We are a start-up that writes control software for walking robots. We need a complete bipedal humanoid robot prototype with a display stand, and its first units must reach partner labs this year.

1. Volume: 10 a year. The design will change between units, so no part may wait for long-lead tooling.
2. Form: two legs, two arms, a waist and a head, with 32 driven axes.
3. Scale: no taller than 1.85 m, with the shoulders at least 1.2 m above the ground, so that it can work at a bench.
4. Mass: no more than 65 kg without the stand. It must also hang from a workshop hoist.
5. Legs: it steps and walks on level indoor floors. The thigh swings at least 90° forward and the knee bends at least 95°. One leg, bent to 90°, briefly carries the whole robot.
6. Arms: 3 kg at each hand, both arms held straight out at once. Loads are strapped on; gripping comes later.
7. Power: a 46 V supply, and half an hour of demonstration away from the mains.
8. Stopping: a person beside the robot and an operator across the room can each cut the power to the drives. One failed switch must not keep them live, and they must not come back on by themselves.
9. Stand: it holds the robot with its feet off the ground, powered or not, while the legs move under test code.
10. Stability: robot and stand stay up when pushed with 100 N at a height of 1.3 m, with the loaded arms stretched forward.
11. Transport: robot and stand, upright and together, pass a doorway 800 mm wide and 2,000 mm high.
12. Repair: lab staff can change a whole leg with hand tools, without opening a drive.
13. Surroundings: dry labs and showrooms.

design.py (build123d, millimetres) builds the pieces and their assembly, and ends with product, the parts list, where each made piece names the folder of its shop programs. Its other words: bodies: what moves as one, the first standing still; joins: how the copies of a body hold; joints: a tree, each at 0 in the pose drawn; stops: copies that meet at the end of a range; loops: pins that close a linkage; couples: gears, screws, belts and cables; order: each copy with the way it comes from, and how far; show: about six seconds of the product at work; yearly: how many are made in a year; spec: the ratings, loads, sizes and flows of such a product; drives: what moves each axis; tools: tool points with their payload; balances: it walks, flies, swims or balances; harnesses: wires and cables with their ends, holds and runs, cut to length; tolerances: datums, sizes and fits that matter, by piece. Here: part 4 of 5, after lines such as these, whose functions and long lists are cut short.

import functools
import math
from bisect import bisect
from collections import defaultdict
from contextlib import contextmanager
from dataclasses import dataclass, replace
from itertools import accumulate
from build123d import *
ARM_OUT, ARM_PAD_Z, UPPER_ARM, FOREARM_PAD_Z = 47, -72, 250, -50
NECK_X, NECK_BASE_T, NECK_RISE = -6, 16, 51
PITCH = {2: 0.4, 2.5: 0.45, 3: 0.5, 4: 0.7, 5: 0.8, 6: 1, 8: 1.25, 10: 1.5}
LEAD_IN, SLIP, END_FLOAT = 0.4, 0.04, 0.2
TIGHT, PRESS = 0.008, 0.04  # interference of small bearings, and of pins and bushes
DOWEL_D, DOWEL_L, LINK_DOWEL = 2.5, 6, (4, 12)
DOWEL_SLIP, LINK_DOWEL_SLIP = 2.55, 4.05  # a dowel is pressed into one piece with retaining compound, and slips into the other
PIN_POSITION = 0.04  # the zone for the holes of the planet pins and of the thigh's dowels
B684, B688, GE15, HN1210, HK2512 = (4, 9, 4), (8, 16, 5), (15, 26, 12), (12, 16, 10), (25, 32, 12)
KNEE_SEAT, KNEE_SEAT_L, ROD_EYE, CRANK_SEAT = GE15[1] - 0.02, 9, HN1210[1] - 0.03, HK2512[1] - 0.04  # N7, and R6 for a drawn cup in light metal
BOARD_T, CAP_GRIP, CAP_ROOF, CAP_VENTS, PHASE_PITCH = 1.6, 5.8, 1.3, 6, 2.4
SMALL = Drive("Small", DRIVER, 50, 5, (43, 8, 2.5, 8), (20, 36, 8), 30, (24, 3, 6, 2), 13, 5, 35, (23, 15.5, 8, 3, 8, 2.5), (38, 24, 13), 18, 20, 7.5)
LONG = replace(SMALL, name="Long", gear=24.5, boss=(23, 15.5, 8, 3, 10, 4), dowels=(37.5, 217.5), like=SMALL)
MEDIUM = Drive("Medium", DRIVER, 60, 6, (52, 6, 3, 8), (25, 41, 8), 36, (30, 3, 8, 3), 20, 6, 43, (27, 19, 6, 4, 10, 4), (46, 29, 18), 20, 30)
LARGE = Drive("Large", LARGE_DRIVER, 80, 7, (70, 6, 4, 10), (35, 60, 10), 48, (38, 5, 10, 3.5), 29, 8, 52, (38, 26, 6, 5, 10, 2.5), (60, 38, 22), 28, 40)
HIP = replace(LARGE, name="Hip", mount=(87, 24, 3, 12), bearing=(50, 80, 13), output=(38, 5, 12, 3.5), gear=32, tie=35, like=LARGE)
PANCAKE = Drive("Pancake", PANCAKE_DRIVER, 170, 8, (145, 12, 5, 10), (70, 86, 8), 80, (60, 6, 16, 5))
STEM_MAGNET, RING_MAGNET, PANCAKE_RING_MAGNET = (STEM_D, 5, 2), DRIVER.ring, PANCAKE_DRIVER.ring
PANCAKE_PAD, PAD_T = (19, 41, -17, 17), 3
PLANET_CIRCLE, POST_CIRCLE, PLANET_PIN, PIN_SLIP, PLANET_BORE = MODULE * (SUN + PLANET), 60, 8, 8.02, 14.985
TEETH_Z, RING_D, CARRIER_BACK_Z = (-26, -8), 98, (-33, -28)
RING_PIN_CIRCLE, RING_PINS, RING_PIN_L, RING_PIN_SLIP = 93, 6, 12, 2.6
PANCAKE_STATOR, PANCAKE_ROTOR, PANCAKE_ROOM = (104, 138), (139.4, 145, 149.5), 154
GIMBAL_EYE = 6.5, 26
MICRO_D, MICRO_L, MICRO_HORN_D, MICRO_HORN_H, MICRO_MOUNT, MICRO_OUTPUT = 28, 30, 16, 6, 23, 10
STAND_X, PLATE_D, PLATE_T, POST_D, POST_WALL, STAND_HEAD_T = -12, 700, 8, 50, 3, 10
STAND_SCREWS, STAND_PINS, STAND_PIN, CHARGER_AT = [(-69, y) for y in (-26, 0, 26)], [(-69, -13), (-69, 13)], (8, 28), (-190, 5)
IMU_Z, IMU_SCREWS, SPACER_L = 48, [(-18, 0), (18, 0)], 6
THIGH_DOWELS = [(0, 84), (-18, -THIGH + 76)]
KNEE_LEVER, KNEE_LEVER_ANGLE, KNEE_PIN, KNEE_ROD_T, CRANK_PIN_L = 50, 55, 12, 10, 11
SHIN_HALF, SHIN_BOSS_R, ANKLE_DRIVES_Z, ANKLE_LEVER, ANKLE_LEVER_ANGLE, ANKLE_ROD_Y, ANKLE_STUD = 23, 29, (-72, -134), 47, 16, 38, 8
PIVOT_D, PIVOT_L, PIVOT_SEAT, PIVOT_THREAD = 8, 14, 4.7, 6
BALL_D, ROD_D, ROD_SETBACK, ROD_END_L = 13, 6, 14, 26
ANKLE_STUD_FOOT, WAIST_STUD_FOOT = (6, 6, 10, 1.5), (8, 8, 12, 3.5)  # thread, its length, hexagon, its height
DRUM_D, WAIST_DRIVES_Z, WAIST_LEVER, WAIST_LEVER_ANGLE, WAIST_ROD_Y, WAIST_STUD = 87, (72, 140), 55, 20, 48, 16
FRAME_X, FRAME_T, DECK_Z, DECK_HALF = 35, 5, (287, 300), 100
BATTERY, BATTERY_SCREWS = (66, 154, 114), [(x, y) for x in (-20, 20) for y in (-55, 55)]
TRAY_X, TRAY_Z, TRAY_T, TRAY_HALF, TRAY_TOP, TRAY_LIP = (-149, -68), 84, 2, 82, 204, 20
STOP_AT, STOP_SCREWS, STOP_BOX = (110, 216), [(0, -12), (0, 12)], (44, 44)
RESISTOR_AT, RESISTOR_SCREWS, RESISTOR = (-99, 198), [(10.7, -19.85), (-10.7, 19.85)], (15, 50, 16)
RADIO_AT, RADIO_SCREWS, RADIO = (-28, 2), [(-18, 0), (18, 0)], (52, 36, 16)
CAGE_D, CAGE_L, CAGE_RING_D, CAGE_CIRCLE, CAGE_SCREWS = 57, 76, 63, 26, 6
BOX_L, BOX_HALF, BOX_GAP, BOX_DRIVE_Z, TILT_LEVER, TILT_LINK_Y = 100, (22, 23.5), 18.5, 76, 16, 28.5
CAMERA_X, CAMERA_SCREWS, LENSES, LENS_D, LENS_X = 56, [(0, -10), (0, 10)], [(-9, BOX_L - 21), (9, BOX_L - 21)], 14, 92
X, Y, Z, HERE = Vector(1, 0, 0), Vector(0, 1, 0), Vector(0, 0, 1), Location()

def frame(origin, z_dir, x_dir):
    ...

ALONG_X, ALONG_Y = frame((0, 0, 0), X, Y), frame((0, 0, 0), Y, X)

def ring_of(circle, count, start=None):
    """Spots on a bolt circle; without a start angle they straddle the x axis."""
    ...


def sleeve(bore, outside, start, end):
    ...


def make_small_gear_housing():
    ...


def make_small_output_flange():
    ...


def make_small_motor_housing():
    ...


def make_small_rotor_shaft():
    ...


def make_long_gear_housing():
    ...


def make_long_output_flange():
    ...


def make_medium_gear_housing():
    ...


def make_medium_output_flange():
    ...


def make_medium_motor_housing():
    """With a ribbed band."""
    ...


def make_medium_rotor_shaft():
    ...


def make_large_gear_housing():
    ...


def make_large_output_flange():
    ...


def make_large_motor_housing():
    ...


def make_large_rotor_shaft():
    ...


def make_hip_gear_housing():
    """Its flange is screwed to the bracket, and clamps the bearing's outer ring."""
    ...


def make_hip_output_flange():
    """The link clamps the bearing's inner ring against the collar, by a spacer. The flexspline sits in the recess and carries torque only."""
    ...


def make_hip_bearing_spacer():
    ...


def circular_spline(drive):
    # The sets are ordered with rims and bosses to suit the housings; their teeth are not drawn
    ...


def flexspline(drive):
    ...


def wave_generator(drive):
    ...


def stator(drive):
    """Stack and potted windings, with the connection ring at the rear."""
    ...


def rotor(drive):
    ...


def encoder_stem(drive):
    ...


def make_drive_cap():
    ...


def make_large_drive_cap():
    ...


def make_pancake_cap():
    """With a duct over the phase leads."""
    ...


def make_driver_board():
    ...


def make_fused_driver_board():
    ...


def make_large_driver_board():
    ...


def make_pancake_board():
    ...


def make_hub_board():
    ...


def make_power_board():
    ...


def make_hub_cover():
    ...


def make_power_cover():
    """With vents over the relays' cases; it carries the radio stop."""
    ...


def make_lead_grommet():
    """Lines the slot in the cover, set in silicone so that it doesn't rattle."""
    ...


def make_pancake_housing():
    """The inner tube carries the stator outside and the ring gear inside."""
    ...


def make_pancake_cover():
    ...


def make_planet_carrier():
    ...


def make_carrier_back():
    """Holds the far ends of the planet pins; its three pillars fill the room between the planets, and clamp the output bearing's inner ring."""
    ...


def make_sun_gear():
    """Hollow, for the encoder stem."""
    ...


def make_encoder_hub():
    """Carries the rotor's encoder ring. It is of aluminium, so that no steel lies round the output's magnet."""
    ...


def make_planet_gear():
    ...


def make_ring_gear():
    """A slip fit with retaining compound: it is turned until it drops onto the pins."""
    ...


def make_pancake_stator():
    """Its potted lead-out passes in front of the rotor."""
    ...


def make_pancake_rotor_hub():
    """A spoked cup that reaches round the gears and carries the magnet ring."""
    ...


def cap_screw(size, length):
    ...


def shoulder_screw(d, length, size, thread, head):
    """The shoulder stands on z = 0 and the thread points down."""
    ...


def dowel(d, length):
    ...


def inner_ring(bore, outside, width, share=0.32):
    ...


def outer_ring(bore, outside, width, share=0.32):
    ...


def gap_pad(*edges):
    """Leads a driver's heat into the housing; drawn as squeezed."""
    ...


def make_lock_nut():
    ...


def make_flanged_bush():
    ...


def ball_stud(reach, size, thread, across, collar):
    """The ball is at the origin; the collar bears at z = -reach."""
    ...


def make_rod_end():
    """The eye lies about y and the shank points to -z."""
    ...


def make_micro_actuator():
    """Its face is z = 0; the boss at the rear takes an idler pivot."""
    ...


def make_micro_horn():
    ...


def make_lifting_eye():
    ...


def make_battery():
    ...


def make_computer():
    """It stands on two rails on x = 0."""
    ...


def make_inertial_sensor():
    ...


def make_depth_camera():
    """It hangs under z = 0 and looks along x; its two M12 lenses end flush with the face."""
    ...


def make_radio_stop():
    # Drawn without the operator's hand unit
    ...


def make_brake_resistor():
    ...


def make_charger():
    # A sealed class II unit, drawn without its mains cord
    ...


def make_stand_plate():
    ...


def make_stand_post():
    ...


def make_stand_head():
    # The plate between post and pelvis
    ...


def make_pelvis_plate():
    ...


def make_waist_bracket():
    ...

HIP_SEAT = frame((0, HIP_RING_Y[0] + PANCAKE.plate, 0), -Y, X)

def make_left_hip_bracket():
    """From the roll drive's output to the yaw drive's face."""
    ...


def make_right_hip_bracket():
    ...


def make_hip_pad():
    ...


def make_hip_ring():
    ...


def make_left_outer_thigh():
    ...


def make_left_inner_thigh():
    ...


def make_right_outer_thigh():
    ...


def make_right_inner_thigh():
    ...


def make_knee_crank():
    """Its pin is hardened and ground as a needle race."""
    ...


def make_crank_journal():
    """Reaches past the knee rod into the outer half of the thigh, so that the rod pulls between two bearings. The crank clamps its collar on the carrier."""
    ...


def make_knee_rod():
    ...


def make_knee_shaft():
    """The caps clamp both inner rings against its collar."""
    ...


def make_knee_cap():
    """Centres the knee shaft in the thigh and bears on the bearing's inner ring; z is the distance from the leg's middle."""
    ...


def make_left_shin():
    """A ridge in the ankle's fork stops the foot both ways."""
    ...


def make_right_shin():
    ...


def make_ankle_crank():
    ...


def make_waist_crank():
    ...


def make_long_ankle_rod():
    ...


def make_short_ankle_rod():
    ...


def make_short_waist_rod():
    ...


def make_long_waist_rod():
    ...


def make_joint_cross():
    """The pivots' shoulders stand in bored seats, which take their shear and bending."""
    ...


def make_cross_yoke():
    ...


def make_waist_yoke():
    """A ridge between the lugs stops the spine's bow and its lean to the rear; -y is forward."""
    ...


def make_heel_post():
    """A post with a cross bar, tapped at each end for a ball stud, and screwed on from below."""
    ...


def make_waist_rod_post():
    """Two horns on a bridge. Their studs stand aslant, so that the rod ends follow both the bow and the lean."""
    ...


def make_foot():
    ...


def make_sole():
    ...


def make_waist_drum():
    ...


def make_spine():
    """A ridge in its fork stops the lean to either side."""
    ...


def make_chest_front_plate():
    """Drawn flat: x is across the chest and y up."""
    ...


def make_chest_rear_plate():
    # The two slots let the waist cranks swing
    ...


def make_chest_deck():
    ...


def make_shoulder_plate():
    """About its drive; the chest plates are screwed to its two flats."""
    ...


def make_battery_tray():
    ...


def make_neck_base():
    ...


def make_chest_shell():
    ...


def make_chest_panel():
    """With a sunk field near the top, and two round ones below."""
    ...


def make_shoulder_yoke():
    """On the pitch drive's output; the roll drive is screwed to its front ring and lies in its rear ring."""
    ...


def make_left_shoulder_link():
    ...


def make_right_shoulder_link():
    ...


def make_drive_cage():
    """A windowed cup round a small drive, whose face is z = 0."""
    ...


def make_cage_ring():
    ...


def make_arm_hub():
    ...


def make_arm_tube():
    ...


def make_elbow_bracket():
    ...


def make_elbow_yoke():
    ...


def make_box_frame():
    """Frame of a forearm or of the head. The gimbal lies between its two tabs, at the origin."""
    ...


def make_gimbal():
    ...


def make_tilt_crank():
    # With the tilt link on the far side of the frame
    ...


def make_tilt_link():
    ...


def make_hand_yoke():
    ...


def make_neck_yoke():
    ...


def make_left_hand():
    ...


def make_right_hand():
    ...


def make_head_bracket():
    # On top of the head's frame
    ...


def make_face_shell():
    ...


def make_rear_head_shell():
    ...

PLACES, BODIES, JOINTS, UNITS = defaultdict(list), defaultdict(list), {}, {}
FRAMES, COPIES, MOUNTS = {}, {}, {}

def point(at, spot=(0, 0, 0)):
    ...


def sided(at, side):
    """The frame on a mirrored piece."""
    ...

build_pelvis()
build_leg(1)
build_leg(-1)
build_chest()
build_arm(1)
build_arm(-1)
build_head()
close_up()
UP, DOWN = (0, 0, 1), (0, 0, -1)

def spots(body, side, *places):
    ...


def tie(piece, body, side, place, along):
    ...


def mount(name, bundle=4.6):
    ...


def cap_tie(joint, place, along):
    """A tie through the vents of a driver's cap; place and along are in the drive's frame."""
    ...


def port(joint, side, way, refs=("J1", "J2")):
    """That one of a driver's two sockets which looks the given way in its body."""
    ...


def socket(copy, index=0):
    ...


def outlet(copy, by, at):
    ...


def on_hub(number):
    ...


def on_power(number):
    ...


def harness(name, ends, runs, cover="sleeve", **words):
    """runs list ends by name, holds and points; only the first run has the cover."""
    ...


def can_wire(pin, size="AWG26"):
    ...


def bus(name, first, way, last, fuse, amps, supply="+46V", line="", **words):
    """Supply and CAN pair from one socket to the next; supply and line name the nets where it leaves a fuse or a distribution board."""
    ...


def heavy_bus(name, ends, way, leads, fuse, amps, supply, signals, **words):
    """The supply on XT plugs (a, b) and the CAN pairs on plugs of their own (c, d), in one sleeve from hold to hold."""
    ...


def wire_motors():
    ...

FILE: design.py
def wire_leg(s):
    n, line, k = ("left", "L", 0) if s > 0 else ("right", "R", 1)
    thigh, shin, roll, pitch, knee = (f"{n} {part}" for part in ("thigh", "shin", "hip roll", "hip pitch", "knee crank"))
    first, second, heavy = f"{n} ankle first crank", f"{n} ankle second crank", ("J4", "J5")
    bus(f"{n} hip feed", on_hub(3 + k), spots("pelvis", s, (-126, 41, 4), (-143, 58, 1)), port(roll, s, (0, -1, 0)), 10, 9, f"HIP_{line}", line)
    way = [*spots("pelvis", s, (-150, 154, -10)), mount(f"{n} hip roll", 6.4), *spots("pelvis", s, (-85, 160, -18), (-55, 158, 6)), mount(f"{n} hip yaw", 6.4), *spots("pelvis", s, (-4, 170, 22))]
    bus(f"{n} hip roll loop", port(roll, s, (0, 1, 0)), way, port(f"{n} hip yaw", s, (0, 1, 0)), 10, 8.3)
    way = [mount(f"{n} leg", 7.6), *spots("pelvis", s, (-90, 100, -66), (-108, 165, -70), (-66, 204, -64)), mount(f"{n} hip in", 7.6)]
    heavy_bus(f"{n} leg feed", (on_hub(5 + k), port(pitch, s, UP, heavy), on_hub(7 + k), port(pitch, s, UP)), way, (spots("pelvis", s, (-120, 43, -44), (-93, 44, -58)), []),
              25, 24, f"LEG_{line}>+46V", [f"CANH_{line}>CANH", f"CANL_{line}>CANL"], after=f"@{n} leg")
    way = [mount(f"{n} hip out", 7.6), *spots(thigh, s, (62, 92, -125), (35, 78, -185), (-15, 42, -205)),
           tie(f"{n.title()} outer thigh", thigh, s, (-26, 24.9, -170), Z), *spots(thigh, s, (-14, 24, -132), (-6, -5, -124), (6, -45, -132), (45, -68, -118)), mount(f"{n} knee in", 7.6)]
    heavy_bus(f"{n} hip pitch loop", (port(pitch, s, DOWN, heavy), port(knee, s, DOWN, heavy), port(pitch, s, DOWN), port(knee, s, DOWN)), way, ([], []),
              25, 24, "+46V", ["CANH", "CANL"], after=COPIES[thigh, "Knee cap"])
    way = [*spots(thigh, s, (-32, -76, 52), (-56, -74, 40), (-52, -75, -15)), mount(f"{n} knee out"), *spots(thigh, s, (-82, -68, -70), (-45, -25, -140)),
           tie(f"{n.title()} outer thigh", thigh, s, (-24, -3, -205), Z), *spots(thigh, s, (-40, -12, -280), (-72, -6, -345)), *spots(shin, s, (-52, 12, -45)), mount(shin), *spots(shin, s, (-42, -14, -88), (-49, -26, -80))]
    bus(f"{n} knee loop", port(knee, s, UP), way, port(first, s, (-1, 0, 0)), 6, 4, "AUX_" + port(knee, s, UP)["ref"], after=COPIES[shin, "Sunk screw M3x6"])
    way = spots(shin, s, (33, -30, -88), (31, -28, -140), (16, -26, -176), (6, 0, -180), (16, 26, -176), (30, 29, -152))  # through the shin's window
    bus(f"{n} ankle link", port(first, s, (1, 0, 0)), way, port(second, s, (1, 0, 0)), 6, 2)


def wire_gimbal(name, box, lift, yaw_port, way):
    """From a yaw driver to the two bought actuators; lift is the gimbal's height in the box's frame."""
    tilt, roll = (UNITS[f"{name} {axis}"]["motor"][0] for axis in ("pitch", "roll"))
    bus(f"{name} yaw loop", yaw_port, way, socket(tilt, 0), 1, 0.9, "AUX", after=COPIES["chest", "Battery"])
    way = [*spots(box, 1, (-28, 8, lift + 74), (-27, 16, lift + 63)), tie("Box frame", box, 1, (-23.8, 5, lift + 57), Y), *spots(box, 1, (-27, -8, lift + 50), (-20, -8, lift + 38), (-6, -2, lift + 42)),
           tie("Gimbal", f"{name} gimbal", 1, (GIMBAL_EYE[0] - 5.8, 0, GIMBAL_EYE[1]), Z)]
    bus(f"{name} pitch loop", socket(tilt, 1), way, socket(roll, 1), 1, 0.45, after=COPIES["chest", "Battery"])


def wire_arm(s):
    n, supply, line, number = ("left", "ARM_L", "A", 6) if s > 0 else ("right", "ARM_R", "B", 7)
    link, upper, elbow, forearm = (f"{n} {part}" for part in ("shoulder link", "upper arm", "elbow link", "forearm"))
    pitch, roll, yaw, bend, twist = (f"{n} {joint}" for joint in ("shoulder pitch", "shoulder roll", "upper arm yaw", "elbow", "forearm yaw"))
    bus(f"{n} arm feed", on_power(number), spots("chest", s, (-10, 44, 222), (25, 62, 220), (44, 72, 230), (40, 85, 245)), port(pitch, s, (1, 0, 0)), 6, 5.5, supply, line, after=COPIES["chest", "Battery"])
    way = [*spots("chest", s, (-46, 88, 248), (-52, 101, 258)), mount(f"{n} shoulder"), *spots("chest", s, (-75, 122, 296), (-85, 140, 300), (-58, 162, 288)),
           cap_tie(roll, (-CAP_VENTS, 2.4 * s), X), *spots(link, s, (-46, 10, 20), (-47, -4, 40), (-42, -18, 40))]
    bus(f"{n} shoulder pitch loop", port(pitch, s, (-1, 0, 0)), way, port(roll, s, UP), 6, 5.5, after=COPIES["chest", "Battery"])
    way = [*spots(link, s, (-42, 10, -42), (-47, -8, -36), (-46, -18, -16)), cap_tie(roll, (0, -2.4 * s), X), *spots(link, s, (-47, 32, 4), (-56, 46, -40), (-42, 27, -90)),
           mount(f"{link} in"), *spots(link, s, (-35, 34, -140), (-43, 46, -126), (-45, ARM_OUT, -98))]
    bus(f"{n} shoulder roll loop", port(roll, s, DOWN), way, port(yaw, s, (-1, 0, 0)), 6, 5.5)
    way = [*spots(link, s, (44, ARM_OUT - 6, -98), (38, ARM_OUT - 21, -104)), mount(f"{link} out"),
           *spots(link, s, (28, 5, -160), (20, -10, -190)), *spots(upper, s, (-3, -42, -50)), cap_tie(bend, (-CAP_VENTS / 2, 4.5 * s), Y), *spots(elbow, s, (-8, -49, -22), (-16, -47, -40), (-4, -40, -46))]
    bus(f"{n} upper arm loop", port(yaw, s, (1, 0, 0)), way, port(bend, s, DOWN), 6, 4.9)
    way = [*spots(elbow, s, (4, -40, 46), (16, -47, 40), (8, -49, 22)), cap_tie(bend, (CAP_VENTS / 2, -4.5 * s), Y), *spots(elbow, s, (8, -64, -28), (20, -64, -55), (28, -32, -78)),
           mount(f"{elbow} in"), *spots(elbow, s, (22, -32, -119), (6, -42, -108), (0, -45, -87))]
    bus(f"{n} elbow loop", port(bend, s, UP), way, port(twist, s, (0, -1, 0)), 6, 2.9)
    way = [*spots(elbow, s, (-5, 40, -78), (-24, 33, -84)), mount(f"{elbow} out", 3.4), *spots(forearm, s, (-42, 26, -15), (-62, 12, -40)),
           *spots(forearm, 1, (-58, -10, -22), (-34, -17, -16)), tie("Box frame", forearm, 1, (-23.8, -17, -34), Z), *spots(forearm, 1, (-32, -14, -48), (-36, -8, -36))]
    wire_gimbal(f"{n} wrist", forearm, -SMALL.link - BOX_L, port(twist, s, (0, 1, 0)), way)


def wire_trunk():
    chest, first, second, inside = FRAMES["chest"], "waist first crank", "waist second crank", COPIES["chest", "Power board"]
    bus("waist yaw feed", on_hub(9), spots("pelvis", 1, (-48, 23, -5)), port("waist yaw", 1, (-1, 0, 0)), 10, 8.3, "WAIST", "L", after="Hub board-1")
    bus("sensor lead", on_hub(10), spots("pelvis", 1, (-109, 17, 13), (-97, 3, 20)), socket("Inertial sensor-1"), 1, 0.1, "SENSOR", "R")
    way = [mount("chest", 10), *spots("chest", 1, (-56, 0, 85), (-95, -8, 45), (-115, -25, -10), (-96, -38, -75)), mount("pelvis", 10)]
    heavy_bus("trunk", (on_power(4), on_hub(1), on_power(5), on_hub(2)), way, ([], spots("pelvis", 1, (-104, -46, 20), (-131, -20, 14))), 30, 28, "+46V", ["CANH_L", "CANL_L", "CANH_R", "CANL_R"], after=inside)
    bus("waist crank feed", on_power(9), spots("chest", 1, (-15, 48, 232), (-8, 60, 180), (0, 68, 115), (0, 56, 98)), port(second, 1, DOWN), 6, 5.5, "SPINE", "C", after=inside)
    bus("waist crank link", port(second, 1, UP), spots("chest", 1, (0, 32, 188), (10, -20, 190), (20, -46, 160), (4, -46, 118)), port(first, 1, UP), 6, 4.3, after=inside)
    nets = ["CONTROL", "GND", *(f"CAN{wire}_{line}" for line in "ABCLR" for wire in "HL"), "MID_SENSE", "RUN_SENSE", "DUMP_SENSE", "ALIVE"]
    kinds = ["AWG22 silicone red", "AWG22 silicone black", *map(can_wire, range(3, 13)), *(f"AWG26 silicone {colour}" for colour in ("white", "orange", "blue", "brown"))]
    harness("computer loom", {"a": on_power(3), "b": socket("Computer-1")}, [["a", "b"]], "twisted", after=inside,
            wires=[[net, f"a.{pin}", f"b.{pin}", kind, 0.8 if pin < 3 else 0.05] for pin, (net, kind) in enumerate(zip(nets, kinds), 1)])
    lead = outlet("Battery-1", "lead", chest * frame((-105, -25, TRAY_Z + TRAY_T + BATTERY[2]), Z, -Y)) | {"pitch": 7}
    harness("battery lead", {"a": lead, "b": on_power(1)}, [["a", *spots("chest", 1, (-102, -20, 262)), "b"]],
            wires=[["BATTERY", "a.2", "b.2", "AWG12 silicone red", 28], ["GND", "a.1", "b.1", "AWG12 silicone black", 28]])
    lead = outlet("Stop box-1", "lead", chest * frame((-72, STOP_BOX[0] / 2 - STOP_AT[0], STOP_AT[1]), Y, Z)) | {"pitch": 2.5}
    harness("stop lead", {"a": lead, "b": on_power(2)}, [["a", *spots("chest", 1, (-78, -72, 218), (-80, -57, 226)), "b"]],
            wires=[[net, f"a.{pin}", f"b.{pin}", "AWG22 silicone " + ("red" if pin % 2 else "orange"), 0.1] for pin, net in enumerate(("CONTROL", "BUTTON1", "CONTROL", "BUTTON2"), 1)])
    lead = outlet("Radio stop-1", "lead", PLACES["Radio stop"][0] * frame((12, -RADIO[1] / 2, RADIO[2] - 5), -Y, X)) | {"pitch": 1.8}
    cores = {"CONTROL": "red", "GND": "black", "BUTTON1": "orange", "RUN1": "yellow", "BUTTON2": "brown", "RUN2": "green", "START": "white", "FEED": "blue"}
    harness("radio lead", {"a": lead, "b": on_power(11)}, [["a", *spots("chest", 1, (-75, 12, 218), (-85, -6, 219), (-80, -17, 225)), "b"]],
            wires=[[net, f"a.{pin}", f"b.{pin}", f"AWG24 silicone {colour}", 0.1] for pin, (net, colour) in enumerate(cores.items(), 1)])
    lead = outlet("Brake resistor-1", "lead", PLACES["Brake resistor"][0] * frame((0, RESISTOR[1] / 2, RESISTOR[2] - 5), Y, X)) | {"pitch": 2.8}
    harness("brake lead", {"a": lead, "b": on_power(10)}, [["a", *spots("chest", 1, (-64, 97, 238), (-88, 78, 252)), "b"]],
            wires=[["DUMP", "a.1", "b.1", "AWG18 silicone blue", 4.8], ["BRAKE", "a.3", "b.3", "AWG18 silicone red", 4.8],
                   ["FEED", "a.2", "b.2", "AWG22 silicone white", 0.01], ["COOL", "a.4", "b.4", "AWG22 silicone white", 0.01]])
    lead = outlet("Charger-1", "lead", frame((CHARGER_AT[0] - 45, CHARGER_AT[1], PLATE_T + 12), -X, Y))
    coil = [[-275, -15, 14], [-275, -65, 14], [-235, -85, 14], [-215, -50, 16], [-250, -15, 34], [-270, 40, 16], [-255, 85, 32], [-205, 70, 150], [-185, 45, 500], [-185, 40, 1000], [-190, 15, 1250]]
    harness("charger lead", {"a": lead, "b": socket("Battery-1")}, [["a", *coil, "b"]], None,
            cables=[{"kind": "2x1.0 flex cable", "d": 8, "from": "a", "to": "b", "cores": [["CHARGE", "2", "2", "red", 2], ["GND", "1", "1", "black", 2]]}])


def wire_head():
    level = DECK_Z[1] + NECK_BASE_T + CAGE_L + SMALL.back - 8
    bus("neck feed", on_power(8), spots("chest", 1, (-74, 20, 292), (-52, 32, 326), (0, 36, level - 6), (30, 24, level), (36, 6, level)), port("neck yaw", 1, (1, 0, 0)), 3, 2.9, "NECK", "C")
    way = [*spots("chest", 1, (-48, -10, level), (-32, -34, level - 8), (-6, -41, 320)), mount("neck", 3.4), *spots("chest", 1, (-62, -46, 330), (-68, -50, 385)), *spots("head", 1, (-48, -24, -20), (-31, -19, 12)),
           tie("Box frame", "head", 1, (-23.8, -19, 44), Z), *spots("head", 1, (-30, -10, 68))]
    wire_gimbal("neck", "head", 0, port("neck yaw", 1, (-1, 0, 0)), way)
    way = [*spots("chest", 1, (50, 34, 296), (25, 38, 310)), mount("deck", 3), *spots("chest", 1, (-58, 58, 330), (-58, 72, 385)), *spots("head", 1, (-52, 25, -20), (-34, -20, 12)),
           tie("Box frame", "head", 1, (-19, -25.2, 48), Z), *spots("head", 1, (-4, -30, 72), (20, -30, 40), (40, -20, 14))]
    harness("camera lead", {"a": socket("Computer-1", 1), "b": socket("Depth camera-1")}, [["a", *way, "b"]], None, after=COPIES["chest", "Battery"],
            cables=[{"kind": "USB robot cable", "d": 3, "from": "a", "to": "b", "amps": 0.4}])


wire_motors()
wire_trunk()
wire_head()
for side in (1, -1):
    wire_leg(side)
    wire_arm(side)

# ---------------------------------------------------------------- Pieces

AL6061, AL7075, CRMO = "aluminium 6061-T6", "aluminium 7075-T6", "alloy steel 42CrMo4"
BRIGHT, BLACK = "aluminium", "black anodised"


def tapped(size, start, end, spots=((0, 0),), at=HERE):
    return [{"male": False, "d": size, "pitch": PITCH[size], "from": point(at, (*spot, start)), "to": point(at, (*spot, end))} for spot in spots]


def stud(size, start, end):
    return tapped(size, start, end)[0] | {"male": True}


PIECES = {
    "Stand plate": {"folder": "stand_plate", "material": "mild steel S235", "finish": "#c4c6c9 paint"},
    "Stand post": {"folder": "stand_post", "material": "mild steel S235", "finish": "#a5a29b paint"},
    "Stand head": {"folder": "stand_head", "material": "mild steel S235", "finish": "#a5a29b paint"},
    "Pelvis plate": {"folder": "pelvis_plate", "material": AL6061, "finish": BRIGHT},
    "Waist bracket": {"folder": "waist_bracket", "material": AL6061, "finish": BRIGHT},
    "Large gear housing": {"folder": "large_gear_housing", "material": AL7075, "finish": BLACK},
    "Large output flange": {"folder": "large_output_flange", "material": AL7075, "finish": BRIGHT},
    "Hip gear housing": {"folder": "hip_gear_housing", "material": AL7075, "finish": BLACK},
    "Hip output flange": {"folder": "hip_output_flange", "material": AL7075, "finish": BRIGHT},
    "Hip bearing spacer": {"folder": "hip_bearing_spacer", "material": AL7075, "finish": BRIGHT},
    "Large rotor shaft": {"folder": "large_rotor_shaft", "material": AL7075, "finish": BRIGHT},
    "Large motor housing": {"folder": "large_motor_housing", "material": AL7075, "finish": BRIGHT},
    "Driver board": {"folder": "driver_board", "material": "FR4", "finish": "green plastic"},
    "Large driver board": {"folder": "large_driver_board", "material": "FR4", "finish": "green plastic"},
    "Fused driver board": {"folder": "fused_driver_board", "material": "FR4", "finish": "green plastic"},
    "Large drive cap": {"folder": "large_drive_cap", "material": "PA12", "finish": "black plastic"},
    "Hub board": {"folder": "hub_board", "material": "FR4", "finish": "green plastic"},
    "Hub cover": {"folder": "hub_cover", "material": "PA12", "finish": "black plastic"},
    "Left hip bracket": {"folder": "left_hip_bracket", "material": AL7075, "finish": BRIGHT},
    "Hip pad": {"folder": "hip_pad", "material": AL7075, "finish": BRIGHT},
    "Hip ring": {"folder": "hip_ring", "material": AL7075, "finish": BRIGHT},
    "Pancake housing": {"folder": "pancake_housing", "material": AL7075, "finish": BLACK},
    "Ring gear": {"folder": "ring_gear", "material": CRMO, "finish": "blackened steel"},
    "Planet carrier": {"folder": "planet_carrier", "material": AL7075, "finish": BRIGHT},
    "Planet gear": {"folder": "planet_gear", "material": "case-hardening steel 16MnCr5", "finish": "blackened steel"},
    "Carrier back": {"folder": "carrier_back", "material": AL7075, "finish": BRIGHT},
    "Sun gear": {"folder": "sun_gear", "material": "case-hardening steel 16MnCr5", "finish": "blackened steel"},
    "Encoder hub": {"folder": "encoder_hub", "material": AL6061, "finish": BRIGHT},
    "Pancake rotor hub": {"folder": "pancake_rotor_hub", "material": CRMO, "finish": "blackened steel"},
    "Pancake cover": {"folder": "pancake_cover", "material": AL7075, "finish": BLACK},
    "Lead grommet": {"folder": "lead_grommet", "material": "PA12", "finish": "black plastic"},
    "Pancake board": {"folder": "pancake_board", "material": "FR4", "finish": "green plastic"},
    "Pancake cap": {"folder": "pancake_cap", "material": "PA12", "finish": "black plastic"},
    "Left outer thigh": {"folder": "left_outer_thigh", "material": AL6061, "finish": BRIGHT},
    "Left inner thigh": {"folder": "left_inner_thigh", "material": AL6061, "finish": BRIGHT},
    "Knee crank": {"folder": "knee_crank", "material": CRMO, "finish": "blackened steel"},
    "Crank journal": {"folder": "crank_journal", "material": CRMO, "finish": "blackened steel"},
    "Left shin": {"folder": "left_shin", "material": AL6061, "finish": BRIGHT},
    "Knee shaft": {"folder": "knee_shaft", "material": CRMO, "finish": "blackened steel"},
    "Knee rod": {"folder": "knee_rod", "material": AL7075, "finish": BRIGHT},
    "Knee cap": {"folder": "knee_cap", "material": AL6061, "finish": BRIGHT},
    "Small gear housing": {"folder": "small_gear_housing", "material": AL7075, "finish": BLACK},
    "Small output flange": {"folder": "small_output_flange", "material": CRMO, "finish": "blackened steel"},
    "Small rotor shaft": {"folder": "small_rotor_shaft", "material": AL7075, "finish": BRIGHT},
    "Small motor housing": {"folder": "small_motor_housing", "material": AL7075, "finish": BLACK},
    "Drive cap": {"folder": "drive_cap", "material": "PA12", "finish": "black plastic"},
    "Ankle crank": {"folder": "ankle_crank", "material": AL7075, "finish": BRIGHT},
    "Foot": {"folder": "foot", "material": AL6061, "finish": BRIGHT},
    "Cross yoke": {"folder": "cross_yoke", "material": AL7075, "finish": BRIGHT},
    "Joint cross": {"folder": "joint_cross", "material": CRMO, "finish": "blackened steel"},
    "Heel post": {"folder": "heel_post", "material": AL7075, "finish": BRIGHT},
    "Sole": {"folder": "sole", "material": "rubber", "finish": "black rubber"},
    "Long ankle rod": {"folder": "long_ankle_rod", "material": "stainless steel 304", "finish": "stainless steel"},
    "Short ankle rod": {"folder": "short_ankle_rod", "material": "stainless steel 304", "finish": "stainless steel"},
    "Right hip bracket": {"folder": "right_hip_bracket", "material": AL7075, "finish": BRIGHT},
    "Right outer thigh": {"folder": "right_outer_thigh", "material": AL6061, "finish": BRIGHT},
    "Right inner thigh": {"folder": "right_inner_thigh", "material": AL6061, "finish": BRIGHT},
    "Right shin": {"folder": "right_shin", "material": AL6061, "finish": BRIGHT},
    "Waist drum": {"folder": "waist_drum", "material": AL6061, "finish": BRIGHT},
    "Waist rod post": {"folder": "waist_rod_post", "material": AL7075, "finish": BRIGHT},
    "Waist yoke": {"folder": "waist_yoke", "material": AL7075, "finish": BRIGHT},
    "Spine": {"folder": "spine", "material": AL6061, "finish": BRIGHT},
    "Medium gear housing": {"folder": "medium_gear_housing", "material": AL7075, "finish": BRIGHT},
    "Medium output flange": {"folder": "medium_output_flange", "material": CRMO, "finish": "blackened steel"},
    "Medium rotor shaft": {"folder": "medium_rotor_shaft", "material": AL7075, "finish": BRIGHT},
    "Medium motor housing": {"folder": "medium_motor_housing", "material": AL7075, "finish": BLACK},
    "Waist crank": {"folder": "waist_crank", "material": AL7075, "finish": BRIGHT},
    "Short waist rod": {"folder": "short_waist_rod", "material": "stainless steel 304", "finish": "stainless steel"},
    "Long waist rod": {"folder": "long_waist_rod", "material": "stainless steel 304", "finish": "stainless steel"},
    "Chest front plate": {"folder": "chest_front_plate", "material": AL6061, "finish": BRIGHT},
    "Chest rear plate": {"folder": "chest_rear_plate", "material": AL6061, "finish": BRIGHT},
    "Power board": {"folder": "power_board", "material": "FR4", "finish": "green plastic"},
    "Power cover": {"folder": "power_cover", "material": "PA12", "finish": "black plastic"},
    "Chest deck": {"folder": "chest_deck", "material": AL6061, "finish": BRIGHT},
    "Neck base": {"folder": "neck_base", "material": AL6061, "finish": "#b98b3c anodised aluminium"},
    "Drive cage": {"folder": "drive_cage", "material": AL6061, "finish": BRIGHT},
    "Shoulder plate": {"folder": "shoulder_plate", "material": AL6061, "finish": BRIGHT},
    "Shoulder yoke": {"folder": "shoulder_yoke", "material": AL7075, "finish": BRIGHT},
    "Left shoulder link": {"folder": "left_shoulder_link", "material": AL7075, "finish": BRIGHT},
    "Cage ring": {"folder": "cage_ring", "material": AL6061, "finish": BRIGHT},
    "Long gear housing": {"folder": "long_gear_housing", "material": AL7075, "finish": BLACK},
    "Long output flange": {"folder": "long_output_flange", "material": CRMO, "finish": "blackened steel"},
    "Arm hub": {"folder": "arm_hub", "material": AL7075, "finish": BRIGHT},
    "Elbow bracket": {"folder": "elbow_bracket", "material": AL7075, "finish": BRIGHT},
    "Arm tube": {"folder": "arm_tube", "material": AL6061, "finish": BRIGHT},
    "Elbow yoke": {"folder": "elbow_yoke", "material": AL7075, "finish": BRIGHT},
    "Box frame": {"folder": "box_frame", "material": AL6061, "finish": BRIGHT},
    "Gimbal": {"folder": "gimbal", "material": AL7075, "finish": BRIGHT},
    "Tilt crank": {"folder": "tilt_crank", "material": AL7075, "finish": BRIGHT},
    "Tilt link": {"folder": "tilt_link", "material": "phosphor bronze", "finish": "bronze"},
    "Left hand": {"folder": "left_hand", "material": "PA12", "finish": "#1b1e21 plastic"},
    "Hand yoke": {"folder": "hand_yoke", "material": AL6061, "finish": BRIGHT},
    "Right shoulder link": {"folder": "right_shoulder_link", "material": AL7075, "finish": BRIGHT},
    "Right hand": {"folder": "right_hand", "material": "PA12", "finish": "#1b1e21 plastic"},
    "Neck yoke": {"folder": "neck_yoke", "material": AL6061, "finish": BRIGHT},
    "Head bracket": {"folder": "head_bracket", "material": AL6061, "finish": BRIGHT},
    "Battery tray": {"folder": "battery_tray", "material": "aluminium 5052-H32", "finish": BRIGHT},
    "Chest shell": {"folder": "chest_shell", "material": "PA12", "finish": "#2b292b plastic"},
    "Chest panel": {"folder": "chest_panel", "material": "PA12", "finish": "gloss black paint"},
    "Rear head shell": {"folder": "rear_head_shell", "material": "PA12", "finish": "gloss black paint"},
    "Face shell": {"folder": "face_shell", "material": "PA12", "finish": "gloss black paint"},
    "Ankle ball stud": {"bought": "wide-angle rod end M6 with ball stud of class 12.9, 8 mm offset, 42 degrees each way", "material": "steel", "grams": 11, "threads": [stud(ANKLE_STUD_FOOT[0], -ANKLE_STUD, -ANKLE_STUD - ANKLE_STUD_FOOT[1])]},
    "Ankle rod end": {"bought": "wide-angle rod end M6 with ball stud of class 12.9, 8 mm offset, 42 degrees each way", "material": "steel", "grams": 10, "threads": tapped(ROD_D, -ROD_END_L, 1 - ROD_SETBACK)},
    "Battery": {"bought": "lithium-ion battery pack 11S, 46 V, 460 Wh, with protection board, thermistor and power button", "material": "ABS", "finish": "black plastic", "grams": 2700, "threads": tapped(4, 0, 8, BATTERY_SCREWS)},
    "Bearing 684 inner": {"bought": "BEARING 684"},
    "Bearing 684 outer": {"bought": "BEARING 684"},
    "Bearing 688 inner": {"bought": "BEARING 688"},
    "Bearing 688 outer": {"bought": "BEARING 688"},
    "Board spacer": {"bought": "nylon spacer 3.2 x 6 x 6", "material": "PA6", "finish": "black plastic", "grams": 0.15},
    "Brake resistor": {"bought": "aluminium-housed wirewound braking resistor 2.2 ohm, 50 W, 1.2 kJ pulse, with leads and a thermostat that opens at 100 C", "material": "aluminium", "grams": 35},
    "Charger": {"bought": "battery charger, 46.2 V 2 A", "material": "PC", "finish": "black plastic", "grams": 230},
    "Computer": {"bought": "fanless compact computer, 24 to 48 V, 35 W, with five CAN FD ports, three analogue 48 V inputs and a watchdog relay", "material": "aluminium", "finish": BLACK, "grams": 750},
    "Crank needle bearing": {"bought": "drawn cup needle roller bearing HK2512, 15 kN static", "material": "steel", "grams": 20},
    "Crank washer": {"bought": "wide washer 5.3 x 15 x 1.2", "material": "steel", "grams": 1.5},
    "Cross pivot": {"bought": "hardened low-head shoulder screw 8 x 14, M6", "material": "steel", "grams": 9, "threads": [stud(6, 0, -PIVOT_THREAD)]},
    "Depth camera": {"bought": "stereo depth camera 42 x 42 x 23 with two M12 lenses of 87 x 58 degrees, USB, 5 V 2 W", "material": "aluminium", "finish": BLACK, "grams": 60, "threads": tapped(3, 0, -6, CAMERA_SCREWS)},
    "Dowel": {"bought": "ISO2338 2.5x6"},
    "Encoder magnet": {"bought": "encoder ring 20 x 8 x 1.7: axial 14-pole N38 track 20 x 14 x 1 with back iron, on an aluminium hub", "material": "NdFeB", "grams": 2.6},
    "Flanged bush": {"bought": "flanged plain bearing 8 x 10 x 9, bronze with PTFE", "material": "bronze", "grams": 3},
    "Gap pad": {"bought": "self-adhesive thermal gap pad 22 x 34 x 3.5, 6 W/mK", "material": "silicone", "finish": "grey rubber", "grams": 8},
    "Gimbal pivot": {"bought": "hardened low-head shoulder screw 5 x 5.4, M4", "material": "steel", "grams": 2, "threads": [stud(4, 0, -4)]},
    "Hip output bearing inner": {"bought": "crossed roller bearing 50 x 80 x 13 UU, 20.9 kN static, with lip seals, rings ground to width 0/-0.02", "material": "steel", "grams": 108},
    "Hip output bearing outer": {"bought": "crossed roller bearing 50 x 80 x 13 UU, 20.9 kN static, with lip seals, rings ground to width 0/-0.02", "material": "steel", "grams": 162},
    "Inertial sensor": {"bought": "inertial sensor, 9 to 50 V, CAN", "material": "aluminium", "finish": "orange paint", "grams": 30},
    "Insert": {"bought": "INSERT M3x6"},
    "Knee bearing inner": {"bought": "spherical plain bearing GE15UK, 15 x 26 x 12, PTFE lined, 44 kN static", "material": "steel", "grams": 14},
    "Knee bearing outer": {"bought": "spherical plain bearing GE15UK, 15 x 26 x 12, PTFE lined, 44 kN static", "material": "steel", "grams": 13},
    "Knee pin": {"bought": "hardened and ground pin 12 h6 x 28, 60 HRC", "material": "steel", "grams": 25},
    "Large circular spline 50": {"bought": "strain wave reducer set, size 20 high-torque, 50:1", "material": "steel", "grams": 170},
    "Large circular spline 100": {"bought": "strain wave reducer set, size 20 high-torque, 100:1", "material": "steel", "grams": 170},
    "Large encoder stem": {"bought": "ground pin 2 h8 x 42, stainless A4", "material": "stainless steel", "grams": 1},
    "Large flexspline 50": {"bought": "strain wave reducer set, size 20 high-torque, 50:1", "material": "steel", "grams": 40},
    "Large flexspline 100": {"bought": "strain wave reducer set, size 20 high-torque, 100:1", "material": "steel", "grams": 40},
    "Large output bearing inner": {"bought": "crossed roller bearing 35 x 60 x 10 UU, with lip seals, rings ground to width 0/-0.02", "material": "steel", "grams": 50},
    "Large output bearing outer": {"bought": "crossed roller bearing 35 x 60 x 10 UU, with lip seals, rings ground to width 0/-0.02", "material": "steel", "grams": 80},
    "Large rotor": {"bought": "frameless brushless motor 60 x 22, 14 poles, 48 V 380 W, 2.7 N m peak", "material": "steel", "finish": "steel", "grams": 58},
    "Large stator": {"bought": "frameless brushless motor 60 x 22, 14 poles, 48 V 380 W, 2.7 N m peak", "material": "steel", "finish": "copper", "grams": 215},
    "Large wave generator 50": {"bought": "strain wave reducer set, size 20 high-torque, 50:1", "material": "steel", "grams": 85},
    "Large wave generator 100": {"bought": "strain wave reducer set, size 20 high-torque, 100:1", "material": "steel", "grams": 85},
    "Lifting eye": {"bought": "lifting eye bolt DIN 580 M8", "material": "steel", "finish": "#9ccf5a paint", "grams": 50, "threads": [stud(8, 0, -13)]},
    "Link pin": {"bought": "hardened low-head shoulder screw 4 x 3.4, M3", "material": "steel", "grams": 1, "threads": [stud(3, 0, -3.8)]},
    "Lock nut": {"bought": "ISO4035 M6"},
    "Long wave generator 100": {"bought": "strain wave reducer set, size 14 high-torque, 100:1", "material": "steel", "grams": 25},
    "Long flexspline 100": {"bought": "strain wave reducer set, size 14 high-torque, 100:1", "material": "steel", "grams": 22},
    "Long circular spline 100": {"bought": "strain wave reducer set, size 14 high-torque, 100:1", "material": "steel", "grams": 38},
    "Medium circular spline 100": {"bought": "strain wave reducer set, size 17 short, 100:1", "material": "steel", "grams": 60},
    "Medium encoder stem": {"bought": "ground pin 2 h8 x 36, stainless A4", "material": "stainless steel", "grams": 0.9},
    "Medium flexspline 100": {"bought": "strain wave reducer set, size 17 short, 100:1", "material": "steel", "grams": 28},
    "Medium output bearing inner": {"bought": "crossed roller bearing 25 x 41 x 8 UU, with lip seals, rings ground to width 0/-0.02", "material": "steel", "grams": 20},
    "Medium output bearing outer": {"bought": "crossed roller bearing 25 x 41 x 8 UU, with lip seals, rings ground to width 0/-0.02", "material": "steel", "grams": 30},
    "Medium rotor": {"bought": "frameless brushless motor 46 x 18, 14 poles, 48 V 180 W, 1.2 N m peak", "material": "steel", "finish": "steel", "grams": 28},
    "Medium stator": {"bought": "frameless brushless motor 46 x 18, 14 poles, 48 V 180 W, 1.2 N m peak", "material": "steel", "finish": "copper", "grams": 105},
    "Medium wave generator 100": {"bought": "strain wave reducer set, size 17 short, 100:1", "material": "steel", "grams": 45},
    "Micro actuator": {"bought": "brushless servo actuator 28 x 36 with 100:1 gear, driver and absolute encoder, 48 V 20 W, CAN with switched terminator, 2.5 N m rated, 4.8 N m peak", "material": "aluminium", "finish": BLACK, "grams": 85, "threads": tapped(2, 0, -5, ring_of(MICRO_MOUNT, 4)) + tapped(4, -MICRO_L - 3.8, 2 - MICRO_L)},
    "Micro horn": {"bought": "brushless servo actuator 28 x 36 with 100:1 gear, driver and absolute encoder, 48 V 20 W, CAN with switched terminator, 2.5 N m rated, 4.8 N m peak", "material": "steel", "grams": 10, "threads": tapped(2.5, MICRO_HORN_H, 0.6, ring_of(MICRO_OUTPUT, 4))},
    "Output magnet": {"bought": "diametric encoder ring magnet 5 x 2 x 2", "material": "NdFeB", "grams": 0.25},
    "Pancake encoder magnet": {"bought": "encoder ring 32 x 26 x 1.7: axial 28-pole N38 track 1 thick, with back iron", "material": "NdFeB", "grams": 3.6},
    "Pancake encoder stem": {"bought": "ground pin 2 h8 x 55, stainless A4", "material": "stainless steel", "grams": 1.3},
    "Pancake output bearing inner": {"bought": "crossed roller bearing 70 x 86 x 8 UU, with lip seals, rings ground to width 0/-0.02", "material": "steel", "grams": 48},
    "Pancake output bearing outer": {"bought": "crossed roller bearing 70 x 86 x 8 UU, with lip seals, rings ground to width 0/-0.02", "material": "steel", "grams": 62},
    "Pancake rotor": {"bought": "frameless outrunner motor 145 x 24, 28 poles, 48 V 1500 W, 36 N m peak", "material": "steel", "grams": 250},
    "Pancake stator": {"bought": "frameless outrunner motor 145 x 24, 28 poles, 48 V 1500 W, 36 N m peak", "material": "steel", "finish": "copper", "grams": 850},
    "Planet needle bearing": {"bought": "needle roller bearing NK 8/16", "material": "steel", "grams": 12},
    "Planet pin": {"bought": "hardened and ground pin 8 h6 x 45, 60 HRC", "material": "steel", "grams": 18},
    "Radio stop": {"bought": "wireless emergency stop receiver, 18 to 60 V, with leads and hand unit: two stop contacts, which also open when the link is lost, and a start contact", "material": "ABS", "finish": "black plastic", "grams": 40, "threads": tapped(3, 0, 6, RADIO_SCREWS)},
    "Ring pin": {"bought": "ISO2338 2.5x12"},
    "Rod needle bearing": {"bought": "full complement needle roller bearing HN1210", "material": "steel", "grams": 4},
    "Screw M2.5x10": {"bought": "ISO4762 M2.5x10", "finish": "blackened steel"},
    "Screw M2.5x20": {"bought": "ISO4762 M2.5x20", "finish": "blackened steel"},
    "Screw M2.5x8": {"bought": "ISO4762 M2.5x8", "finish": "blackened steel"},
    "Screw M2x6": {"bought": "ISO4762 M2x6", "finish": "blackened steel"},
    "Screw M3x10": {"bought": "ISO4762 M3x10", "finish": "blackened steel"},
    "Screw M3x12": {"bought": "ISO4762 M3x12", "finish": "blackened steel"},
    "Screw M3x16": {"bought": "ISO4762 M3x16", "finish": "blackened steel"},
    "Screw M3x30": {"bought": "ISO4762 M3x30", "finish": "blackened steel"},
    "Screw M3x6": {"bought": "ISO4762 M3x6", "finish": "blackened steel"},
    "Screw M3x8": {"bought": "ISO4762 M3x8", "finish": "blackened steel"},
    "Screw M4x10": {"bought": "ISO4762 M4x10", "finish": "blackened steel"},
    "Screw M4x12": {"bought": "ISO4762 M4x12", "finish": "blackened steel"},
    "Screw M4x30": {"bought": "ISO4762 M4x30", "finish": "blackened steel"},
    "Screw M4x35": {"bought": "ISO4762 M4x35", "finish": "blackened steel"},
    "Screw M4x40": {"bought": "ISO4762 M4x40", "finish": "blackened steel"},
    "Screw M4x8": {"bought": "ISO4762 M4x8", "finish": "blackened steel"},
    "Screw M5x10": {"bought": "ISO4762 M5x10", "finish": "blackened steel"},
    "Screw M5x12": {"bought": "ISO4762 M5x12", "finish": "blackened steel"},
    "Screw M5x16": {"bought": "ISO4762 M5x16", "finish": "blackened steel"},
    "Screw M5x30": {"bought": "ISO4762 M5x30", "finish": "blackened steel"},
    "Screw M5x8": {"bought": "ISO4762 M5x8", "finish": "blackened steel"},
    "Screw M6x25": {"bought": "ISO4762 M6x25", "finish": "blackened steel"},
    "Screw M8x25": {"bought": "ISO4762 M8x25", "finish": "blackened steel"},
    "Small bush": {"bought": "plain bearing 5 x 7 x 5, bronze with PTFE", "material": "bronze", "grams": 1},
    "Small circular spline 100": {"bought": "strain wave reducer set, size 14 flat, 100:1", "material": "steel", "grams": 38},
    "Small circular spline 30": {"bought": "strain wave reducer set, size 14 flat, 30:1", "material": "steel", "grams": 38},
    "Small encoder stem": {"bought": "ground pin 2 h8 x 30, stainless A4", "material": "stainless steel", "grams": 0.7},
    "Small flexspline 100": {"bought": "strain wave reducer set, size 14 flat, 100:1", "material": "steel", "grams": 14},
    "Small flexspline 30": {"bought": "strain wave reducer set, size 14 flat, 30:1", "material": "steel", "grams": 14},
    "Small gap pad": {"bought": "self-adhesive thermal gap pad 8 x 30 x 3.5, 6 W/mK", "material": "silicone", "finish": "grey rubber", "grams": 3},
    "Small output bearing inner": {"bought": "crossed roller bearing 20 x 36 x 8 UU, with lip seals, rings ground to width 0/-0.02", "material": "steel", "grams": 16},
    "Small output bearing outer": {"bought": "crossed roller bearing 20 x 36 x 8 UU, with lip seals, rings ground to width 0/-0.02", "material": "steel", "grams": 24},
    "Small rotor": {"bought": "frameless brushless motor 38 x 13, 14 poles, 48 V 80 W, 0.55 N m peak", "material": "steel", "finish": "steel", "grams": 10},
    "Small stator": {"bought": "frameless brushless motor 38 x 13, 14 poles, 48 V 80 W, 0.55 N m peak", "material": "steel", "finish": "copper", "grams": 52},
    "Small wave generator 100": {"bought": "strain wave reducer set, size 14 flat, 100:1", "material": "steel", "grams": 25},
    "Small wave generator 30": {"bought": "strain wave reducer set, size 14 flat, 30:1", "material": "steel", "grams": 25},
    "Stand pin": {"bought": "hardened dowel pin ISO 8734 8 m6 x 28", "material": "steel", "grams": 11},
    "Stop box": {"bought": "emergency stop button in its box, 2 NC, 60 V 2 A", "material": "PC", "finish": "yellow plastic", "grams": 45, "threads": tapped(4, 0, 8, STOP_SCREWS)},
    "Stop button": {"bought": "emergency stop button in its box, 2 NC, 60 V 2 A", "material": "PC", "finish": "red plastic", "grams": 12},
    "Sunk screw M3x10": {"bought": "ISO10642 M3x10", "finish": "blackened steel"},
    "Sunk screw M3x6": {"bought": "ISO10642 M3x6", "finish": "blackened steel"},
    "Sunk screw M3x8": {"bought": "ISO10642 M3x8", "finish": "blackened steel"},
    "Sunk screw M4x12": {"bought": "ISO10642 M4x12", "finish": "blackened steel"},
    "Sunk screw M6x16": {"bought": "ISO10642 M6x16", "finish": "blackened steel"},
    "Tie mount": {"bought": "saddle mount for cable ties, M3", "material": "PA6", "finish": "black plastic", "grams": 0.5},
    "Tray spacer": {"bought": "aluminium spacer 4.3 x 10 x 28", "material": "aluminium", "grams": 5},
    "Waist ball stud": {"bought": "wide-angle rod end M6 with M8 ball stud of class 12.9, 16 mm offset, 42 degrees each way", "material": "steel", "grams": 17, "threads": [stud(WAIST_STUD_FOOT[0], -WAIST_STUD, -WAIST_STUD - WAIST_STUD_FOOT[1])]},
    "Waist rod end": {"bought": "wide-angle rod end M6 with M8 ball stud of class 12.9, 16 mm offset, 42 degrees each way", "material": "steel", "grams": 10, "threads": tapped(ROD_D, -ROD_END_L, 1 - ROD_SETBACK)},
    "Yoke dowel": {"bought": "ISO2338 4x12"},
}


def pin_holes(d, spots, z, at=HERE):
    return [{"at": point(at, (*spot, z)), "d": d, "position": PIN_POSITION} for spot in spots]


THIGH_PINS, PLANET_PINS = [(x, -z) for x, z in THIGH_DOWELS], ring_of(PLANET_CIRCLE, 3, 0)
PIN_HOLES = {
    "Left outer thigh": pin_holes(DOWEL_D, THIGH_PINS, 1, ALONG_Y) + pin_holes(PIN_SLIP, PLANET_PINS, PANCAKE.out + 1, HIP_SEAT),
    "Right outer thigh": pin_holes(DOWEL_D, THIGH_PINS, -1, ALONG_Y) + pin_holes(PIN_SLIP, PLANET_PINS, PANCAKE.out + 1, sided(HIP_SEAT, -1)),
    "Left inner thigh": pin_holes(DOWEL_SLIP, THIGH_PINS, -1, ALONG_Y),
    "Right inner thigh": pin_holes(DOWEL_SLIP, THIGH_PINS, 1, ALONG_Y),
    "Knee crank": pin_holes(PIN_SLIP, PLANET_PINS, PANCAKE.out + 1),
    "Planet carrier": pin_holes(PLANET_PIN - PRESS, PLANET_PINS, 0),
    "Carrier back": pin_holes(PIN_SLIP, PLANET_PINS, CARRIER_BACK_Z[0] + 1),
}


def copies(name, piece):
    return [Compound(piece.wrapped.Moved(place.wrapped)) for place in PLACES[name]]


if __name__ == "__main__":
    assembly = Compound(children=[
        *copies("Stand plate", make_stand_plate()),  # Stand plate
        *copies("Stand post", make_stand_post()),  # Stand post
        *copies("Stand head", make_stand_head()),  # Stand head
        *copies("Pelvis plate", make_pelvis_plate()),  # Pelvis plate
        *copies("Waist bracket", make_waist_bracket()),  # Waist bracket

        *copies("Large gear housing", make_large_gear_housing()),  # Large gear housing
        *copies("Large output flange", make_large_output_flange()),  # Large output flange
        *copies("Hip gear housing", make_hip_gear_housing()),  # Hip gear housing
        *copies("Hip output flange", make_hip_output_flange()),  # Hip output flange
        *copies("Hip bearing spacer", make_hip_bearing_spacer()),  # Hip bearing spacer
        *copies("Large rotor shaft", make_large_rotor_shaft()),  # Large rotor shaft
        *copies("Large motor housing", make_large_motor_housing()),  # Large motor housing
        *copies("Driver board", make_driver_board()),  # Driver board
        *copies("Large driver board", make_large_driver_board()),  # Large driver board
        *copies("Fused driver board", make_fused_driver_board()),  # Fused driver board
        *copies("Large drive cap", make_large_drive_cap()),  # Large drive cap
        *copies("Hub board", make_hub_board()),  # Hub board
        *copies("Hub cover", make_hub_cover()),  # Hub cover
        *copies("Left hip bracket", make_left_hip_bracket()),  # Left hip bracket
        *copies("Hip pad", make_hip_pad()),  # Hip pad
        *copies("Hip ring", make_hip_ring()),  # Hip ring
        *copies("Pancake housing", make_pancake_housing()),  # Pancake housing
        *copies("Ring gear", make_ring_gear()),  # Ring gear
        *copies("Planet carrier", make_planet_carrier()),  # Planet carrier
        *copies("Planet gear", make_planet_gear()),  # Planet gear
        *copies("Carrier back", make_carrier_back()),  # Carrier back
        *copies("Sun gear", make_sun_gear()),  # Sun gear
        *copies("Encoder hub", make_encoder_hub()),  # Encoder hub
        *copies("Pancake rotor hub", make_pancake_rotor_hub()),  # Pancake rotor hub
        *copies("Pancake cover", make_pancake_cover()),  # Pancake cover
        *copies("Lead grommet", make_lead_grommet()),  # Lead grommet
        *copies("Pancake board", make_pancake_board()),  # Pancake board
        *copies("Pancake cap", make_pancake_cap()),  # Pancake cap
        *copies("Left outer thigh", make_left_outer_thigh()),  # Left outer thigh
        *copies("Left inner thigh", make_left_inner_thigh()),  # Left inner thigh
        *copies("Knee crank", make_knee_crank()),  # Knee crank
        *copies("Crank journal", make_crank_journal()),  # Crank journal
        *copies("Left shin", make_left_shin()),  # Left shin
        *copies("Knee shaft", make_knee_shaft()),  # Knee shaft
        *copies("Knee rod", make_knee_rod()),  # Knee rod
        *copies("Knee cap", make_knee_cap()),  # Knee cap
        *copies("Small gear housing", make_small_gear_housing()),  # Small gear housing
        *copies("Small output flange", make_small_output_flange()),  # Small output flange
        *copies("Small rotor shaft", make_small_rotor_shaft()),  # Small rotor shaft
        *copies("Small motor housing", make_small_motor_housing()),  # Small motor housing
        *copies("Drive cap", make_drive_cap()),  # Drive cap
        *copies("Ankle crank", make_ankle_crank()),  # Ankle crank
        *copies("Foot", make_foot()),  # Foot
        *copies("Cross yoke", make_cross_yoke()),  # Cross yoke
        *copies("Joint cross", make_joint_cross()),  # Joint cross
        *copies("Heel post", make_heel_post()),  # Heel post
        *copies("Sole", make_sole()),  # Sole
        *copies("Long ankle rod", make_long_ankle_rod()),  # Long ankle rod
        *copies("Short ankle rod", make_short_ankle_rod()),  # Short ankle rod
        *copies("Right hip bracket", make_right_hip_bracket()),  # Right hip bracket
        *copies("Right outer thigh", make_right_outer_thigh()),  # Right outer thigh
        *copies("Right inner thigh", make_right_inner_thigh()),  # Right inner thigh
        *copies("Right shin", make_right_shin()),  # Right shin
        *copies("Waist drum", make_waist_drum()),  # Waist drum
        *copies("Waist rod post", make_waist_rod_post()),  # Waist rod post
        *copies("Waist yoke", make_waist_yoke()),  # Waist yoke
        *copies("Spine", make_spine()),  # Spine
        *copies("Medium gear housing", make_medium_gear_housing()),  # Medium gear housing
        *copies("Medium output flange", make_medium_output_flange()),  # Medium output flange
        *copies("Medium rotor shaft", make_medium_rotor_shaft()),  # Medium rotor shaft
        *copies("Medium motor housing", make_medium_motor_housing()),  # Medium motor housing
        *copies("Waist crank", make_waist_crank()),  # Waist crank
        *copies("Short waist rod", make_short_waist_rod()),  # Short waist rod
        *copies("Long waist rod", make_long_waist_rod()),  # Long waist rod
        *copies("Chest front plate", make_chest_front_plate()),  # Chest front plate
        *copies("Chest rear plate", make_chest_rear_plate()),  # Chest rear plate
        *copies("Power board", make_power_board()),  # Power board
        *copies("Power cover", make_power_cover()),  # Power cover
        *copies("Chest deck", make_chest_deck()),  # Chest deck
        *copies("Neck base", make_neck_base()),  # Neck base
        *copies("Drive cage", make_drive_cage()),  # Drive cage
        *copies("Shoulder plate", make_shoulder_plate()),  # Shoulder plate
        *copies("Shoulder yoke", make_shoulder_yoke()),  # Shoulder yoke
        *copies("Left shoulder link", make_left_shoulder_link()),  # Left shoulder link
        *copies("Cage ring", make_cage_ring()),  # Cage ring
        *copies("Long gear housing", make_long_gear_housing()),  # Long gear housing
        *copies("Long output flange", make_long_output_flange()),  # Long output flange
        *copies("Arm hub", make_arm_hub()),  # Arm hub
        *copies("Elbow bracket", make_elbow_bracket()),  # Elbow bracket
        *copies("Arm tube", make_arm_tube()),  # Arm tube
        *copies("Elbow yoke", make_elbow_yoke()),  # Elbow yoke
        *copies("Box frame", make_box_frame()),  # Box frame
        *copies("Gimbal", make_gimbal()),  # Gimbal
        *copies("Tilt crank", make_tilt_crank()),  # Tilt crank
        *copies("Tilt link", make_tilt_link()),  # Tilt link
        *copies("Left hand", make_left_hand()),  # Left hand
        *copies("Hand yoke", make_hand_yoke()),  # Hand yoke
        *copies("Right shoulder link", make_right_shoulder_link()),  # Right shoulder link
        *copies("Right hand", make_right_hand()),  # Right hand
        *copies("Neck yoke", make_neck_yoke()),  # Neck yoke
        *copies("Head bracket", make_head_bracket()),  # Head bracket
        *copies("Battery tray", make_battery_tray()),  # Battery tray
        *copies("Chest shell", make_chest_shell()),  # Chest shell
        *copies("Chest panel", make_chest_panel()),  # Chest panel
        *copies("Rear head shell", make_rear_head_shell()),  # Rear head shell
        *copies("Face shell", make_face_shell()),  # Face shell
        *copies("Ankle ball stud", ball_stud(ANKLE_STUD, *ANKLE_STUD_FOOT)),  # Ankle ball stud
        *copies("Ankle rod end", make_rod_end()),  # Ankle rod end
        *copies("Battery", make_battery()),  # Battery
        *copies("Bearing 684 inner", inner_ring(*B684)),  # Bearing 684 inner
        *copies("Bearing 684 outer", outer_ring(*B684)),  # Bearing 684 outer
        *copies("Bearing 688 inner", inner_ring(*B688)),  # Bearing 688 inner
        *copies("Bearing 688 outer", outer_ring(*B688)),  # Bearing 688 outer
        *copies("Board spacer", sleeve(3.2, 6, 0, SPACER_L)),  # Board spacer
        *copies("Brake resistor", make_brake_resistor()),  # Brake resistor
        *copies("Charger", make_charger()),  # Charger
        *copies("Computer", make_computer()),  # Computer
        *copies("Crank needle bearing", sleeve(HK2512[0] + SLIP / 2, HK2512[1], 0, HK2512[2])),  # Crank needle bearing
        *copies("Crank washer", sleeve(5.3, 15, 0, 1.2)),  # Crank washer
        *copies("Cross pivot", shoulder_screw(PIVOT_D, PIVOT_L, 6, PIVOT_THREAD, 3)),  # Cross pivot
        *copies("Depth camera", make_depth_camera()),  # Depth camera
        *copies("Dowel", dowel(DOWEL_D, DOWEL_L)),  # Dowel
        *copies("Encoder magnet", sleeve(*RING_MAGNET[:2], 0, RING_MAGNET[2])),  # Encoder magnet
        *copies("Flanged bush", make_flanged_bush()),  # Flanged bush
        *copies("Gap pad", gap_pad(*PANCAKE_PAD)),  # Gap pad
        *copies("Gimbal pivot", shoulder_screw(5, 5.4, 4, 4, 2)),  # Gimbal pivot
        *copies("Hip output bearing inner", inner_ring(*HIP.bearing, 0.45)),  # Hip output bearing inner
        *copies("Hip output bearing outer", outer_ring(*HIP.bearing, 0.45)),  # Hip output bearing outer
        *copies("Inertial sensor", make_inertial_sensor()),  # Inertial sensor
        *copies("Insert", sleeve(3, 4, -6, 0)),  # Insert
        *copies("Knee bearing inner", inner_ring(*GE15, 0.5)),  # Knee bearing inner
        *copies("Knee bearing outer", sleeve(20.9, GE15[1], (GE15[2] - KNEE_SEAT_L) / 2, (GE15[2] + KNEE_SEAT_L) / 2)),  # Knee bearing outer
        *copies("Knee pin", dowel(KNEE_PIN, 28)),  # Knee pin
        *copies("Large circular spline 50", circular_spline(LARGE)),  # Large circular spline 50
        *copies("Large circular spline 100", circular_spline(LARGE)),  # Large circular spline 100
        *copies("Large encoder stem", encoder_stem(LARGE)),  # Large encoder stem
        *copies("Large flexspline 50", flexspline(LARGE)),  # Large flexspline 50
        *copies("Large flexspline 100", flexspline(LARGE)),  # Large flexspline 100
        *copies("Large output bearing inner", inner_ring(*LARGE.bearing, 0.45)),  # Large output bearing inner
        *copies("Large output bearing outer", outer_ring(*LARGE.bearing, 0.45)),  # Large output bearing outer
        *copies("Large rotor", rotor(LARGE)),  # Large rotor
        *copies("Large stator", stator(LARGE)),  # Large stator
        *copies("Large wave generator 50", wave_generator(LARGE)),  # Large wave generator 50
        *copies("Large wave generator 100", wave_generator(LARGE)),  # Large wave generator 100
        *copies("Lifting eye", make_lifting_eye()),  # Lifting eye
        *copies("Link pin", shoulder_screw(4, 3.4, 3, 3.8, 2)),  # Link pin
        *copies("Lock nut", make_lock_nut()),  # Lock nut
        *copies("Long wave generator 100", wave_generator(LONG)),  # Long wave generator 100
        *copies("Long flexspline 100", flexspline(LONG)),  # Long flexspline 100
        *copies("Long circular spline 100", circular_spline(LONG)),  # Long circular spline 100
        *copies("Medium circular spline 100", circular_spline(MEDIUM)),  # Medium circular spline 100
        *copies("Medium encoder stem", encoder_stem(MEDIUM)),  # Medium encoder stem
        *copies("Medium flexspline 100", flexspline(MEDIUM)),  # Medium flexspline 100
        *copies("Medium output bearing inner", inner_ring(*MEDIUM.bearing, 0.45)),  # Medium output bearing inner
        *copies("Medium output bearing outer", outer_ring(*MEDIUM.bearing, 0.45)),  # Medium output bearing outer
        *copies("Medium rotor", rotor(MEDIUM)),  # Medium rotor
        *copies("Medium stator", stator(MEDIUM)),  # Medium stator
        *copies("Medium wave generator 100", wave_generator(MEDIUM)),  # Medium wave generator 100
        *copies("Micro actuator", make_micro_actuator()),  # Micro actuator
        *copies("Micro horn", make_micro_horn()),  # Micro horn
        *copies("Output magnet", sleeve(*STEM_MAGNET[:2], 0, STEM_MAGNET[2])),  # Output magnet
        *copies("Pancake encoder magnet", sleeve(*PANCAKE_RING_MAGNET[:2], 0, PANCAKE_RING_MAGNET[2])),  # Pancake encoder magnet
        *copies("Pancake encoder stem", encoder_stem(PANCAKE)),  # Pancake encoder stem
        *copies("Pancake output bearing inner", inner_ring(*PANCAKE.bearing, 0.45)),  # Pancake output bearing inner
        *copies("Pancake output bearing outer", outer_ring(*PANCAKE.bearing, 0.45)),  # Pancake output bearing outer
        *copies("Pancake rotor", sleeve(PANCAKE_ROTOR[0], PANCAKE_ROTOR[1] - SLIP, -31, -11)),  # Pancake rotor
        *copies("Pancake stator", make_pancake_stator()),  # Pancake stator
        *copies("Planet needle bearing", sleeve(PLANET_PIN + SLIP, 15, -25, -9)),  # Planet needle bearing
        *copies("Planet pin", dowel(PLANET_PIN, 45)),  # Planet pin
        *copies("Radio stop", make_radio_stop()),  # Radio stop
        *copies("Ring pin", dowel(DOWEL_D, RING_PIN_L)),  # Ring pin
        *copies("Rod needle bearing", sleeve(KNEE_PIN + SLIP, HN1210[1], -HN1210[2] / 2, HN1210[2] / 2)),  # Rod needle bearing
        *copies("Screw M2.5x10", cap_screw(2.5, 10)),  # Screw M2.5x10
        *copies("Screw M2.5x20", cap_screw(2.5, 20)),  # Screw M2.5x20
        *copies("Screw M2.5x8", cap_screw(2.5, 8)),  # Screw M2.5x8
        *copies("Screw M2x6", cap_screw(2, 6)),  # Screw M2x6
        *copies("Screw M3x10", cap_screw(3, 10)),  # Screw M3x10
        *copies("Screw M3x12", cap_screw(3, 12)),  # Screw M3x12
        *copies("Screw M3x16", cap_screw(3, 16)),  # Screw M3x16
        *copies("Screw M3x30", cap_screw(3, 30)),  # Screw M3x30
        *copies("Screw M3x6", cap_screw(3, 6)),  # Screw M3x6
